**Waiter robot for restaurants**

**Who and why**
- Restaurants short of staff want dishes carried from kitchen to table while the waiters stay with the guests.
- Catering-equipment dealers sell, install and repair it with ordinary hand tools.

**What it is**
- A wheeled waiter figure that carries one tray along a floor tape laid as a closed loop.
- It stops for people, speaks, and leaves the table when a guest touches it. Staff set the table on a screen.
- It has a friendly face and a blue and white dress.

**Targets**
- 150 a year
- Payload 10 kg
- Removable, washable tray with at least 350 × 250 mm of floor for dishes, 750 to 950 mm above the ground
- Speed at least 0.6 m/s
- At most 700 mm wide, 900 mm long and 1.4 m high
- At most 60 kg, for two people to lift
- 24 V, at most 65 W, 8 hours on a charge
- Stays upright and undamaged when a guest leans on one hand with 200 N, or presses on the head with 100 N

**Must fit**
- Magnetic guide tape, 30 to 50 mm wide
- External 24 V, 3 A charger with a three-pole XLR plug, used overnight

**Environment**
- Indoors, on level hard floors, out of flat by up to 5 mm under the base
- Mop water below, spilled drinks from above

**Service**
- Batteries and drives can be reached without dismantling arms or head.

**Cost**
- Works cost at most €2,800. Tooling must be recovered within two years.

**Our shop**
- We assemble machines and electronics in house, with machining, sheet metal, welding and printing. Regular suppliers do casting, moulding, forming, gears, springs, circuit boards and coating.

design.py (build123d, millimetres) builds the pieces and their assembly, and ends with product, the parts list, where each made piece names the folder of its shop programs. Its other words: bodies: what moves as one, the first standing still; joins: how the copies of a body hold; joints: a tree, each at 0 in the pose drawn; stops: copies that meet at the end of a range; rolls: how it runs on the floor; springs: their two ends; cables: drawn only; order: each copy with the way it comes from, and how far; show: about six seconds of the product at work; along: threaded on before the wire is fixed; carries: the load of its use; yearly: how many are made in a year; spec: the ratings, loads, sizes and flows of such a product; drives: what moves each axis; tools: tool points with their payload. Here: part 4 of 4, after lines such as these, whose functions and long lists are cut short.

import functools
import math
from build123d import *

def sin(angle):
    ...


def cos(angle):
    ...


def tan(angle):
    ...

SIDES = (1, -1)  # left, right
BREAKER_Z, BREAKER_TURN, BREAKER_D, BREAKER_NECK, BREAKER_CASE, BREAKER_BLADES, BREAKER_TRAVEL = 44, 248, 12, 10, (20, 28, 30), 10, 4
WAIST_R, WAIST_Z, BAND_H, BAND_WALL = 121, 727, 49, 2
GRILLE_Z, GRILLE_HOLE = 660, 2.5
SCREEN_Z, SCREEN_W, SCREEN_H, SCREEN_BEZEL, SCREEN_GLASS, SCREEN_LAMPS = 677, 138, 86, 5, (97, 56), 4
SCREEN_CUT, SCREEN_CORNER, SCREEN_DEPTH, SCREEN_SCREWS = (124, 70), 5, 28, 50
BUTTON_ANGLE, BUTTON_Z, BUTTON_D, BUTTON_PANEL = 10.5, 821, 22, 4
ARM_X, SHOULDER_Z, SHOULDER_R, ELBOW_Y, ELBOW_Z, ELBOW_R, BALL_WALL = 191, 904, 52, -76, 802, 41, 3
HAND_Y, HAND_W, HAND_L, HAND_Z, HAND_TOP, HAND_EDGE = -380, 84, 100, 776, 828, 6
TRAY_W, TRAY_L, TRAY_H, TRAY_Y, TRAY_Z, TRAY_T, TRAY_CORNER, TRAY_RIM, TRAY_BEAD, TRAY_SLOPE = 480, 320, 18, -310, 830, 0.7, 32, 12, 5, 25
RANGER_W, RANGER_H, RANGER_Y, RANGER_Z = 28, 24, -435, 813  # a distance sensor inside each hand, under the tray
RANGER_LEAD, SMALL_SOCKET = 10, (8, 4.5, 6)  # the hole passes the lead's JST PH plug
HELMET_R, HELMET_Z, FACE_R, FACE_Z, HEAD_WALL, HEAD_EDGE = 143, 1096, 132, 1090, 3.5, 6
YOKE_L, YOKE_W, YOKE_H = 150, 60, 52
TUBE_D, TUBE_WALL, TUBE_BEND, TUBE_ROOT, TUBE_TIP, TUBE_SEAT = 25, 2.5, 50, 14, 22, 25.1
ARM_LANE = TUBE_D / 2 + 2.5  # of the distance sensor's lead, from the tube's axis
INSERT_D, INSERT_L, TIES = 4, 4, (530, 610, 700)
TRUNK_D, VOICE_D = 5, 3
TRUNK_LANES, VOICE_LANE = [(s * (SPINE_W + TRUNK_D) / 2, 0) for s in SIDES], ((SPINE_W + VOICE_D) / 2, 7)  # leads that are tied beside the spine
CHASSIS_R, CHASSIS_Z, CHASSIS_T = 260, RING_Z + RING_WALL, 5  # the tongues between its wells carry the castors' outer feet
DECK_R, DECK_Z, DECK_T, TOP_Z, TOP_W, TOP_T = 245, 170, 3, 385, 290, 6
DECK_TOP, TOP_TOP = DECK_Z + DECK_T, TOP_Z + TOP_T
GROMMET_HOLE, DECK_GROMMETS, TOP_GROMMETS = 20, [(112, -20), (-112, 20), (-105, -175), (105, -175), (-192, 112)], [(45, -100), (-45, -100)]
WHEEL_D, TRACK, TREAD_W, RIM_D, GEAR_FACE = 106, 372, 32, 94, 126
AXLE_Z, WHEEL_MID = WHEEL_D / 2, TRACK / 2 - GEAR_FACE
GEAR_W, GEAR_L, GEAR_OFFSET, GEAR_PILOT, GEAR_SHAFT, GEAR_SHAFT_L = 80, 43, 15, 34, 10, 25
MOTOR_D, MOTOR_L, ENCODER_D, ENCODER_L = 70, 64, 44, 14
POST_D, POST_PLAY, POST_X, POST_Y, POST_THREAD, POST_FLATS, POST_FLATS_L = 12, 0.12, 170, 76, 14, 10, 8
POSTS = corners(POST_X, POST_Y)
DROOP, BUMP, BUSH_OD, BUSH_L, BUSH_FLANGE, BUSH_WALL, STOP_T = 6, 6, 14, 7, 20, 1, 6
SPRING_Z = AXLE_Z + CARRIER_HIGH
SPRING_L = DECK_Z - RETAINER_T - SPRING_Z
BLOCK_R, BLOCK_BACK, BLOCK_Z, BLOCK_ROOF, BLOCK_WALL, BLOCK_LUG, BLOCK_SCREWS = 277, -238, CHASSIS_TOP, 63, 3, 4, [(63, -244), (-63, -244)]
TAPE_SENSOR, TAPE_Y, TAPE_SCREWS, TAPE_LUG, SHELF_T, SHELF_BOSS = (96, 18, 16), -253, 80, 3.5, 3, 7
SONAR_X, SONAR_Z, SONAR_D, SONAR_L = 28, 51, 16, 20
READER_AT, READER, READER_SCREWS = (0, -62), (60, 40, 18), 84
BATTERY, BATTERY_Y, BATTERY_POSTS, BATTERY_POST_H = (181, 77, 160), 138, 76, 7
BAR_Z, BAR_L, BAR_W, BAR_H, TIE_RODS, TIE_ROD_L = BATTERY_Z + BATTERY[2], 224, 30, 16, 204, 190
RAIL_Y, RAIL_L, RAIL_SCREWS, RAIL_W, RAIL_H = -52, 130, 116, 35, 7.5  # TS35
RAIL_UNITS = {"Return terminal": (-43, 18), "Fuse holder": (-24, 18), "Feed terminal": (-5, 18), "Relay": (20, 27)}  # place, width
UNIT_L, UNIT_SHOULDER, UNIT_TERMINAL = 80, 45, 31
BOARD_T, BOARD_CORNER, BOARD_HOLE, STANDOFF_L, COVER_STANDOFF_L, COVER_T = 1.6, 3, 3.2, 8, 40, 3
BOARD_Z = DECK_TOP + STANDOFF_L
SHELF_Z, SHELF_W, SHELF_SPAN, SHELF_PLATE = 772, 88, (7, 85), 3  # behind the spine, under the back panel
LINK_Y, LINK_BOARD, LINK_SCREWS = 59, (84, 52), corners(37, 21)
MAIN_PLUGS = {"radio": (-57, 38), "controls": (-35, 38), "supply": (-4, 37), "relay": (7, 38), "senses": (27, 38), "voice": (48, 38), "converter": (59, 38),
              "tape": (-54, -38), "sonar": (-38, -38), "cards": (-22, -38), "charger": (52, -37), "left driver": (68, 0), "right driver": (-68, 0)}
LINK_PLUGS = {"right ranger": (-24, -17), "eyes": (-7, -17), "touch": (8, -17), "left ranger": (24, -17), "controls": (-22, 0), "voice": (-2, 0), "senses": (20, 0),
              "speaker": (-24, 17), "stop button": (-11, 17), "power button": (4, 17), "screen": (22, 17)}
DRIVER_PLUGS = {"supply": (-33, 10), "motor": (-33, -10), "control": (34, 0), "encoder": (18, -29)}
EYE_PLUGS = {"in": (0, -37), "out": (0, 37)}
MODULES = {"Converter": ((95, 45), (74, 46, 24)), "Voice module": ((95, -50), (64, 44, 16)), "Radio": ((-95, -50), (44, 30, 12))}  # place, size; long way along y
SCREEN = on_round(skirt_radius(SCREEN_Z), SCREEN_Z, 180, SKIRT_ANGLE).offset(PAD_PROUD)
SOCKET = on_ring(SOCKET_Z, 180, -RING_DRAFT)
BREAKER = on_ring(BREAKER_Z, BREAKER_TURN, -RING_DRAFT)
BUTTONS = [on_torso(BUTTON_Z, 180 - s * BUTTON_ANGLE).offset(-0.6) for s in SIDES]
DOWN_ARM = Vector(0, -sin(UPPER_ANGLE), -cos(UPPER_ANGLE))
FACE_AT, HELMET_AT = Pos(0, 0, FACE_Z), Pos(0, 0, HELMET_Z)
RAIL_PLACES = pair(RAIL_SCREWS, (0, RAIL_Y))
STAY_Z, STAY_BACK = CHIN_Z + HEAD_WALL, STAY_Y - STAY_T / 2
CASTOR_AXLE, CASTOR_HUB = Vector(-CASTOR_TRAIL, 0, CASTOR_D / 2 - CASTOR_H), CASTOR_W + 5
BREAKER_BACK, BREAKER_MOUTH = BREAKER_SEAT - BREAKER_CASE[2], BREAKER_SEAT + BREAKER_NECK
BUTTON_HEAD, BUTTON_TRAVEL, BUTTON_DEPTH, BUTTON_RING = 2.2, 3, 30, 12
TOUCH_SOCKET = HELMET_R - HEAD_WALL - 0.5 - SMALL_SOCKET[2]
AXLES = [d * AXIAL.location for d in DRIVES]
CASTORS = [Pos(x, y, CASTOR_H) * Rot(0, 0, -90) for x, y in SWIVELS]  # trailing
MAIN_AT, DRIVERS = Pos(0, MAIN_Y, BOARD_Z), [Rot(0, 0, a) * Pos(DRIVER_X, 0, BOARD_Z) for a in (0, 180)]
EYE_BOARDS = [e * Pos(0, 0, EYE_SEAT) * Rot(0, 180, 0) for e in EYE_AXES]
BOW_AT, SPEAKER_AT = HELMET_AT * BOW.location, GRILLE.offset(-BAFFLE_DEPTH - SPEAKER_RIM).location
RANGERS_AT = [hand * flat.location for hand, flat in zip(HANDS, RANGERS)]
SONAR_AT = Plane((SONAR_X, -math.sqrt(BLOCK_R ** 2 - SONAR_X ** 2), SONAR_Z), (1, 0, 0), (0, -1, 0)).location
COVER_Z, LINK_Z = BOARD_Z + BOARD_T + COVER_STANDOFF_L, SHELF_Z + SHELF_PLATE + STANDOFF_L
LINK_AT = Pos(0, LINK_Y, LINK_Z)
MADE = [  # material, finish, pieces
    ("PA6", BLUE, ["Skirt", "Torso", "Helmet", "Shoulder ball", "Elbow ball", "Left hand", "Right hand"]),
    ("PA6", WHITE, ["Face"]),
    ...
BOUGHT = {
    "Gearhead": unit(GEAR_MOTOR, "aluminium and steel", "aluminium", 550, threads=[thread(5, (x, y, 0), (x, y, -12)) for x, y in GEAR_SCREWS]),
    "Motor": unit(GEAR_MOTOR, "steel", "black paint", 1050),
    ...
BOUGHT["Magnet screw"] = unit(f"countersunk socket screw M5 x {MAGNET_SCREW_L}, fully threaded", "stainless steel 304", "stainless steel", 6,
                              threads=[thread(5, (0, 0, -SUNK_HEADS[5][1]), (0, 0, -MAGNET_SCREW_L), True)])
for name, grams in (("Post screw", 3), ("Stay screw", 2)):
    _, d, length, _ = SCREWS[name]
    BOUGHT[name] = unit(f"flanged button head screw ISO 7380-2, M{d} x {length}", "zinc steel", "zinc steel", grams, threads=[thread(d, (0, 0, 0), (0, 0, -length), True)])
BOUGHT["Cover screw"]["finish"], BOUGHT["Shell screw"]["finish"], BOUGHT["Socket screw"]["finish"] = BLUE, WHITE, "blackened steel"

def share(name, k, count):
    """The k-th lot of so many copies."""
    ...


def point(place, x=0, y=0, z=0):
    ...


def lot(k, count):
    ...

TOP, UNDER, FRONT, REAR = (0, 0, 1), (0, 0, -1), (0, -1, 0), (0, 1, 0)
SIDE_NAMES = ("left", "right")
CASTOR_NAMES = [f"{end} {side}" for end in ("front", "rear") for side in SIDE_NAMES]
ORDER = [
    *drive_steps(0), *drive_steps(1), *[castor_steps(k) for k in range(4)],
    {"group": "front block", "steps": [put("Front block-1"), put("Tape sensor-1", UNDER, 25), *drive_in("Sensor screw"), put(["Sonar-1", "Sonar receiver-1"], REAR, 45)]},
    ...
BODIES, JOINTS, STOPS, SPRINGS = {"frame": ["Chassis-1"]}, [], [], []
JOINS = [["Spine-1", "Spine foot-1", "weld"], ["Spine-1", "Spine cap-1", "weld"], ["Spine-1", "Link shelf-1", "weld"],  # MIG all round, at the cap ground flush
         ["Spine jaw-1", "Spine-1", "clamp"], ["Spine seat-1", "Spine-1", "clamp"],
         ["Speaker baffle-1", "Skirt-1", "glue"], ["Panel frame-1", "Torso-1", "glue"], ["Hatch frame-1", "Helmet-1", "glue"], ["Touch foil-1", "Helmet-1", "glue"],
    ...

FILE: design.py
for k, (s, side) in enumerate(zip(SIDES, SIDE_NAMES)):
    n, carrier, wheel, tube = k + 1, f"{side} carrier", f"{side} wheel", f"{side.title()} arm tube-1"
    bushes = share("Bush", k, 2) + share("Bush", k + 2, 2)
    BODIES[carrier] = [f"{name}-{n}" for name in ("Motor bracket", "Gearhead", "Motor", "Bearing housing", "Circlip")] + bushes + share("Stop washer", k + 2, 2) + share("Bearing outer ring", k, 2) + share("Gearhead screw", k, 4) + share("Housing screw", k, 4)
    BODIES[wheel] = [f"{name}-{n}" for name in ("Axle", "Motor shaft", "Coupling spider", "Wheel spacer", "Wheel key", "Wheel hub", "Tread", "Wheel washer", "Wheel screw")]
    BODIES[wheel] += [copy for name in ("Coupling", "Coupling key", "Set screw", "Bearing inner ring") for copy in share(name, k, 2)]
    hub = [s * TRACK / 2, 0, AXLE_Z]
    JOINTS += [{"name": f"{side} suspension", "type": "slide", "on": "frame", "moves": carrier, "at": [s * POST_X, POST_Y, AXLE_Z], "axis": TOP, "range": [-DROOP, BUMP]},
               {"name": wheel, "type": "hinge", "on": carrier, "moves": wheel, "at": hub, "axis": [1, 0, 0]}]
    STOPS += [{"joint": f"{side} suspension", "at": -DROOP, "between": [f"Bush-{2 * k + 5}", f"Stop washer-{2 * k + 1}"]},
              {"joint": f"{side} suspension", "at": BUMP, "between": [f"Stop washer-{2 * k + 5}", f"Spring retainer-{2 * k + 1}"]}]
    SPRINGS += [{"copy": f"Spring-{i}", "from": [carrier, [*POSTS[i - 1], SPRING_Z]], "to": ["frame", [*POSTS[i - 1], SPRING_Z + SPRING_L]]} for i in lot(k, 2)]
    JOINS += [*[[bush, f"Motor bracket-{n}", "press"] for bush in bushes], *[[ring, f"Axle-{n}", "press"] for ring in share("Bearing inner ring", k, 2)],
              *[[f"Stop washer-{i + 4}", f"Bush-{i}", "glue"] for i in lot(k, 2)], *[[f"Stop washer-{i}", "Chassis-1", "glue"] for i in lot(k, 2)],
              [f"Tread-{n}", f"Wheel hub-{n}", "glue"], [f"Nut plate-{n}", f"{side.title()} hand-1", "glue"],
              *[[ring, other, "glue"] for sleeve_name, ring_name in (("Upper arm", "Upper ring"), ("Forearm", "Forearm ring")) for ring in share(ring_name, k, 2) for other in (tube, f"{sleeve_name}-{n}")],
              [f"Shoulder ball-{n}", f"Upper arm-{n}", "glue"], [f"Elbow ball-{n}", f"Upper arm-{n}", "glue"], [f"Elbow ball-{n}", f"Forearm-{n}", "glue"], [f"{side.title()} hand-1", f"Forearm-{n}", "glue"],
              [f"Eye window-{n}", "Face-1", "glue"], [f"Eye carrier-{n}", "Face-1", "glue"], [f"LED matrix-{n}", f"Eye board-{n}", "solder"],
              [f"LED dots-{n}", f"LED matrix-{n}", "glue"]]  # potted by the matrix's maker
for n, (name, castor) in enumerate(zip(CASTOR_NAMES, CASTORS), 1):
    fork, wheel = f"{name} fork", f"{name} castor wheel"
    BODIES[fork], BODIES[wheel] = [f"Castor fork-{n}"], [f"Castor wheel-{n}"]
    JOINTS += [{"name": f"{name} swivel", "type": "hinge", "on": "frame", "moves": fork, "at": point(castor), "axis": TOP},
               {"name": wheel, "type": "hinge", "on": fork, "moves": wheel, "at": point(castor, *CASTOR_AXLE), "axis": [1, 0, 0]}]
BODIES["breaker button"] = ["Breaker button-1"]
JOINTS.append({"name": "breaker button", "type": "slide", "on": "frame", "moves": "breaker button", "at": BREAKER.origin, "axis": -BREAKER.z_dir, "range": [0, BREAKER_TRAVEL]})
for name, seat in zip(("Power button", "Stop button"), BUTTONS):
    BODIES[name.lower()] = [f"{name} cap-1"]
    JOINTS.append({"name": name.lower(), "type": "slide", "on": "frame", "moves": name.lower(), "at": seat.origin, "axis": -seat.z_dir, "range": [0, BUTTON_TRAVEL]})

# ---------------------------------------------------------------- cables

CABLE_BEND, PIN = 3.2, 1.98
LOW_RUN, HIGH_RUN, LOOP_Z, SPINE_RUN, SLACK_Z = BOARD_Z + 24, BOARD_Z + 34, DECK_TOP + 62, TOP_Z - 18, DECK_Z - 32
RISER_Y, DROP_Y, SENSOR_Y = -100, -107, -226
EYE_LANE, TOUCH_LANE = (-4, -2.5), (4, 2.5)
FRONT_ROW, REAR_ROW, BESIDE_SHELF, LINK_RUN = -1, 1, SHELF_W / 2 + 10, LINK_Z + 30


def cable(d, colour, line, starts_on="frame"):
    """A cable along straights; a corner is rounded to three diameters, or to its own fourth number."""
    points = [Vector(*tuple(p)[:3]) for p in line]
    ways = [(b - a).normalized() for a, b in zip(points, points[1:])]
    through = [(points[0], ways[0])]
    for given, corner, before, after in zip(line[1:], points[1:], ways, ways[1:]):
        reach = (*tuple(given), CABLE_BEND * d)[3] * tan(before.get_angle(after) / 2)
        through += [(corner - before * reach, before), (corner + after * reach, after)]
    through.append((points[-1], ways[-1]))
    return {"d": d, "finish": f"{colour} rubber", "through": [[starts_on if k < 2 else "frame", p, w] for k, (p, w) in enumerate(through)]}


def level(z, *places):
    return [(*tuple(p)[:2], z) for p in places]


def arch(start, z, *places):
    """Up from the start, level through the places, and down to the last of them."""
    return [start, *level(z, start, *places), places[-1]]


def terminal(name, side, row):
    x, width = RAIL_UNITS[name]
    return x + side * width / 4, RAIL_Y + row * UNIT_TERMINAL, DECK_TOP + UNIT_SHOULDER - 3


def post(side, battery):
    return side * BATTERY_POSTS, BATTERY_Y + (battery - 1.5) * BATTERY[1], BAR_Z + BATTERY_POST_H


def plug(name, pin=0):
    return point(MAIN_AT * Pos(*MAIN_PLUGS[name]), pin, 0, BOARD_T)


def link_plug(name, pin=0):
    return point(LINK_AT * Pos(*LINK_PLUGS[name]), pin, 0, BOARD_T)


def driver_plug(k, name, pin=0):
    return point(DRIVERS[k] * Pos(*DRIVER_PLUGS[name]), 0, pin, BOARD_T)


def module_top(name, x=0, y=0):
    at, size = MODULES[name]
    return at[0] + x, at[1] + y, TOP_TOP + size[2]


def in_hole(hole, angle, off=4):
    return hole[0] + off * cos(angle), hole[1] + off * sin(angle)


def into(place, x, y, z, lead):
    """The last straight, along the z of a placed piece."""
    return [point(place, x, y, z + lead), point(place, x, y, z)]


def from_rail(start, name, pin=0):
    end = plug(name, pin)
    return [start, *level(LOOP_Z, start, (end.X, DROP_Y)), *level(LOW_RUN, (end.X, DROP_Y), end), end]


def through_top(name, grommet, angle, z):
    start, hole = plug(name), in_hole(TOP_GROMMETS[grommet], angle)
    return [start, *level(LOW_RUN, start, (start.X, RISER_Y)), (start.X, RISER_Y, LOOP_Z + 30), (*hole, TOP_Z - 40), (*hole, z)]


def up_spine(name, lane, y, z):
    """Through the ties, round the shelf's edge and down into the link board."""
    beside = (math.copysign(BESIDE_SHELF, lane[0]), y)
    return [(*lane, TIES[0] - 20), (*lane, TIES[-1] + 22), *arch((*beside, SHELF_Z - 12), z, link_plug(name))]


def down_skirt(name):
    """From the link board, round the shelf's edge and through the waist."""
    start = link_plug(name)
    return arch(start, LINK_RUN - 6, (math.copysign(BESIDE_SHELF, start.X), start.Y, WAIST_Z - 10))


def button_lead(name, seat, pin, pitch, colour):
    """Its bow lets the back panel be drawn away, and the lead unplugged."""
    start, ends = link_plug(name, pitch * pin), into(seat.location, -6 * pin, 0, -BUTTON_DEPTH, -25)
    return cable(2, colour, [start, *level(LINK_RUN, start), (ends[0].X, LINK_Y - 5, BUTTON_Z + 36), *ends])


def breaker_lead(start, z, side):
    hole, end = in_hole(DECK_GROMMETS[4], 70 + 90 * side), point(BREAKER.location, side * BREAKER_BLADES / 2, 0, BREAKER_BACK - 6)
    return cable(3, "red", [*arch(start, z, (*hole, SLACK_Z)), *level(SLACK_Z - 50, end), end])


def to_main(name, grommet, angle, z, run):
    hole, end = in_hole(DECK_GROMMETS[grommet], angle), plug(name)
    return [(*hole, z), *level(run, hole, end), end]


def motor_lead(k, name, outlet_z, outlet_r, angle, d):
    """Its bow takes up the travel of the suspension."""
    start, hole, end = point(AXLES[k], GEAR_OFFSET + outlet_r + 4, 0, outlet_z), in_hole(DECK_GROMMETS[k], angle + 180 * k), driver_plug(k, name)
    bow = (SIDES[k] * 70, -SIDES[k] * (55 + 2 * d))
    return cable(d, "black", [start, *level(SLACK_Z, start, bow, hole), *level(LOW_RUN + 2 * d, hole, end), end], f"{SIDE_NAMES[k]} carrier")


def ranger_lead(k):
    """Laid along the outside of the arm tube before the sleeves go on, clear of all screws, with a plug at each end."""
    s, start = SIDES[k], link_plug(f"{SIDE_NAMES[k]} ranger")
    x, (_, y, z) = s * (ARM_X - ARM_LANE), Vector(0, 0, SHOULDER_Z) + DOWN_ARM * ARM_LANE
    return cable(3, "black", [start, *level(LINK_RUN, start), (s * (YOKE_L / 2 + 20), y, z - 45), (s * (YOKE_L / 2 + 20), y, z), (x, y, z, TUBE_BEND - ARM_LANE), (x, ELBOW_Y, ELBOW_Z, TUBE_BEND),
                              (x, HAND_Y + 30, ELBOW_Z), (x, HAND_Y, RANGER_Z), point(RANGERS_AT[k], z=-SMALL_SOCKET[2])])


def up_neck(name, lane, z):
    """From the link board, in at the yoke's back and up through the neck."""
    start = link_plug(name)
    return [start, *level(SHOULDER_Z, start, lane), (*lane, z)]


# Rails
#   24 V battery: two 12 V 22 Ah in series, through the 15 A fuse and the 10 A breaker in the base ring, which staff switch and reset from outside;
#      the charger gives 3 A through the main board's blocking diode and 5 A fuse, so that the socket is dead without it
#   24 V drive: from the feed terminal through the relay's 16 A contact, 6.4 A at most
#   24 V logic: from the feed terminal through the main board's 2 A fuse and the power button, 1 A: screen, tape sensor, converter, relay coils
#   12 V: the converter, 3 A, for the voice module and its speaker
#   5 V: the main board's step-down converter, 3 A: controller, eyes, radio, encoders and the other sensors
# Each motor has a driver board, limited to 3.2 A; its encoder and that board's current sensor reach the main board through the control cable.
# The stop button lies in the lead of three coils. It drops the relay in the drive's feed, and on each driver board a relay that takes the motor off its bridge
# and closes it on a brake resistor; so do the power button and the breaker. Released, it starts nothing until the screen is touched.
# A second relay in each brake loop holds on a capacitor for 2 to 8 s and then opens: stopped, off or flat, the robot can be pushed freely.
# The controller drops the same three coils on contact, when the motors' currents show 30 N more than the running push (0.7 A each).
# Every other sensor and button has a keyed socket of its own: those of the base on the main board, as in MAIN_PLUGS; those of skirt and upper body
# on the link board behind the back panel, as in LINK_PLUGS, which two trunk cables join to the main board.
# No two sockets of the main board or of a driver board are alike, and there the leads without 24 V have a smaller family of plugs.
CABLES = [
    cable(4, "red", arch(post(-1, 1), SPINE_RUN - 5, terminal("Fuse holder", -1, REAR_ROW))),  # battery plus, 2.5 mm2
    cable(4, "red", arch(post(1, 1), SPINE_RUN - 5, post(1, 2))),  # link between the batteries
    cable(4, "black", arch(post(-1, 2), SPINE_RUN + 5, terminal("Return terminal", -1, REAR_ROW))),  # battery minus
    cable(2, "green", arch(terminal("Return terminal", -1, REAR_ROW), LOOP_Z - 6, (*RAIL_PLACES[1], DECK_TOP + 3))),  # bonds the frame to 0 V, on a spot that is masked from the powder
    breaker_lead(terminal("Fuse holder", 1, FRONT_ROW), LOOP_Z + 16, 1), breaker_lead(terminal("Feed terminal", -1, REAR_ROW), LOOP_Z + 10, -1),  # 1.5 mm2
    cable(3, "red", arch(terminal("Feed terminal", 1, FRONT_ROW), LOOP_Z, terminal("Relay", 1, FRONT_ROW))),
    cable(2.5, "red", from_rail(terminal("Feed terminal", -1, FRONT_ROW), "supply", -PIN)),
    cable(2.5, "black", from_rail(terminal("Return terminal", -1, FRONT_ROW), "supply", PIN)),
    cable(3, "grey", from_rail(terminal("Relay", -1, FRONT_ROW), "relay")),  # coil, two cores
    cable(2.5, "red", arch(terminal("Relay", 1, REAR_ROW), LOOP_Z, driver_plug(0, "supply", PIN))),
    cable(2.5, "red", arch(terminal("Relay", -1, REAR_ROW), LOOP_Z + 4, (0, -4), (-100, -4), driver_plug(1, "supply", PIN))),
    cable(2.5, "black", arch(terminal("Return terminal", 1, FRONT_ROW), LOOP_Z + 24, driver_plug(0, "supply", -PIN))),
    cable(2.5, "black", arch(terminal("Return terminal", 1, REAR_ROW), LOOP_Z - 2, (-60, -10), driver_plug(1, "supply", -PIN))),
    *[cable(4.5, "grey", arch(plug(f"{side} driver"), LOW_RUN, (s * 100, -110), (s * 209, -55), driver_plug(k, "control"))) for k, (s, side) in enumerate(zip(SIDES, SIDE_NAMES))],  # nine cores
    *[motor_lead(k, "motor", 14 - GEAR_L - MOTOR_L, MOTOR_D / 2, 90, 4.5) for k in (0, 1)],  # two cores of 0.75 mm2
    *[motor_lead(k, "encoder", -GEAR_L - MOTOR_L - ENCODER_L / 2, ENCODER_D / 2, 270, 3) for k in (0, 1)],  # four cores, screened
    cable(3.5, "black", [*level(BLOCK_Z + 10, (-20, TAPE_Y + TAPE_SENSOR[1] / 2), (-20, SENSOR_Y)), (-20, SENSOR_Y, SLACK_Z - 20), *to_main("tape", 2, 270, SLACK_Z - 20, LOW_RUN)]),
    cable(3.5, "black", [point(SONAR_AT, z=-SONAR_L), *[(SONAR_X, SENSOR_Y, z) for z in (SONAR_Z, SLACK_Z - 10)], *to_main("sonar", 2, 30, SLACK_Z - 10, LOW_RUN + 5)]),
    cable(3.5, "black", [(*READER_AT, CHASSIS_Z - 1 + READER[2]), (*READER_AT, SLACK_Z - 30), *to_main("cards", 2, 150, SLACK_Z - 30, HIGH_RUN)]),
    cable(5, "black", [*into(SOCKET.location, 0, 0, -22, -20)[::-1], *level(DECK_Z - 14, (0, 226), (55, 175), (55, -120)), *to_main("charger", 3, 180, DECK_Z - 14, LOW_RUN)]),  # plus, minus, drive inhibit
    cable(3, "grey", [*through_top("radio", 1, 180, TOP_TOP + 36), *level(TOP_TOP + 36, module_top("Radio")), module_top("Radio")]),
    cable(3, "grey", [*through_top("voice", 0, 180, TOP_TOP + 40), *level(TOP_TOP + 40, module_top("Voice module", -10)), module_top("Voice module", -10)]),
    cable(3, "red", [*through_top("converter", 0, 0, TOP_TOP + 52), *level(TOP_TOP + 52, module_top("Converter", -12)), module_top("Converter", -12)]),
    cable(3, "red", arch(module_top("Converter", 12, -20), TOP_TOP + 42, module_top("Voice module", 12, 20))),
    cable(VOICE_D, "black", [module_top("Voice module", 10, -20), *level(TOP_TOP + 70, module_top("Voice module", 10, -20)), *up_spine("voice", VOICE_LANE, 55, LINK_RUN + 10)]),
    cable(TRUNK_D, "grey", [*through_top("senses", 0, 90, TOP_TOP + 40), *up_spine("senses", TRUNK_LANES[0], 38, LINK_RUN)]),  # eight cores
    cable(TRUNK_D, "grey", [*through_top("controls", 1, 0, TOP_TOP + 40), *up_spine("controls", TRUNK_LANES[1], 38, LINK_RUN)]),  # six cores of 0.5 mm2
    cable(VOICE_D, "black", [*down_skirt("speaker"), (-BESIDE_SHELF, -10, GRILLE_Z - 50), *into(SPEAKER_AT, 0, -27, -37, -30)]),
    cable(3.5, "grey", [*down_skirt("screen"), (15, 45, SCREEN_Z), *into(SCREEN.location, 0, 0, -SCREEN_DEPTH, -35)]),
    *[button_lead("power button", BUTTONS[0], pin, 2 * PIN, colour) for pin, colour in ((-1, "red"), (0, "orange"), (1, "black"))],  # feed, switched, lamp's return
    *[button_lead("stop button", BUTTONS[1], pin, 2.5, "yellow") for pin in (-0.5, 0.5)],  # in the relay coils' lead
    ranger_lead(0), ranger_lead(1),
    cable(3, "grey", [*up_neck("touch", TOUCH_LANE, FACE_Z - 60), (0, 40, HELMET_Z), *into(HELMET_AT, 0, 0, TOUCH_SOCKET, -50)]),
    cable(4, "grey", [*up_neck("eyes", EYE_LANE, STAY_Z + 40), *into(EYE_BOARDS[0], *EYE_PLUGS["in"], BOARD_T, 30)]),  # five cores
    cable(4, "grey", [*into(EYE_BOARDS[0], *EYE_PLUGS["out"], BOARD_T, 28)[::-1], *into(EYE_BOARDS[1], *EYE_PLUGS["in"], BOARD_T, 28)]),  # on to the right eye
]

product = {
    "name": "Restaurant waiter robot",
    "yearly": 150,
    "pieces": {**{name: {"folder": name.lower().replace(" ", "_"), "material": material, "finish": finish} for material, finish, names in MADE for name in names}, **BOUGHT},
    "bodies": BODIES,
    "joins": JOINS,
    "joints": JOINTS,
    "stops": STOPS,
    "springs": SPRINGS,
    # 30 W at 3000 rpm through 25:1 at 81% gives 1.9 N m on 1.65 A, and 3.7 N m at the driver's limit of 3.2 A.
    # No holding brake: some seconds after a stop the motors' circuits are open, and staff can push it.
    # The controller gains speed at 0.2 m/s2, slows at 0.3, and stops for an obstacle at 1; with 10 kg on the tray the rear castors stay down to 2
    "drives": [{"joint": f"{side} wheel", "by": [f"Gearhead-{k + 1}", f"Motor shaft-{k + 1}"], "rated": 1.9, "peak": 3.7, "speed": 720, "brake": False} for k, side in enumerate(SIDE_NAMES)],
    "rolls": {"along": FRONT, "wheels": [["left wheel", "Tread-1"], ["right wheel", "Tread-2"], *[[f"{name} castor wheel", f"Castor wheel-{n}"] for n, name in enumerate(CASTOR_NAMES, 1)]]},
    "tools": [{"on": "Tray-1", "at": [0, TRAY_Y, TRAY_Z], "payload_kg": 10}],
    "carries": [{"on": ["Tray-1"], "newtons": 100}],
    "cables": CABLES,
    "order": ORDER,
    "show": [{"move": {"power button": BUTTON_TRAVEL}, "seconds": 0.3}, {"light": True, "seconds": 0.3},
             {"move": {"roll": 250}, "seconds": 1.1},
             {"move": {"roll": 350, "left suspension": BUMP}, "seconds": 0.3, "steady": True},
             {"move": {"roll": 450, "left suspension": 0, "right suspension": BUMP}, "seconds": 0.3, "steady": True},
             {"move": {"roll": 550, "right suspension": 0}, "seconds": 0.3, "steady": True},
             {"move": {"roll": 700, **{f"{name} swivel": a for name, a in zip(CASTOR_NAMES, (15, 15, -15, -15))}}, "seconds": 0.5, "steady": True},
             {"move": {"roll": 850, **{f"{name} swivel": 0 for name in CASTOR_NAMES}}, "seconds": 0.9},
             {"move": {"roll": 850}, "seconds": 0.9},
             {"move": {"roll": 1200}, "seconds": 1.3}],
    # The loads are a guest who leans on one hand, and a pat on the head
    "spec": {"grams": 55000, "size": [None, None, 1240], "volts": 24, "watts": 65, "run_hours": 8,
             "loads": [{"on": "Left arm tube-1", "newtons": 200, "way": UNDER, "at": [ARM_X, HAND_Y, ELBOW_Z + TUBE_D / 2]},
                       {"on": "Helmet-1", "newtons": 100, "way": UNDER, "at": [0, 0, HELMET_Z + HELMET_R]}]},
}
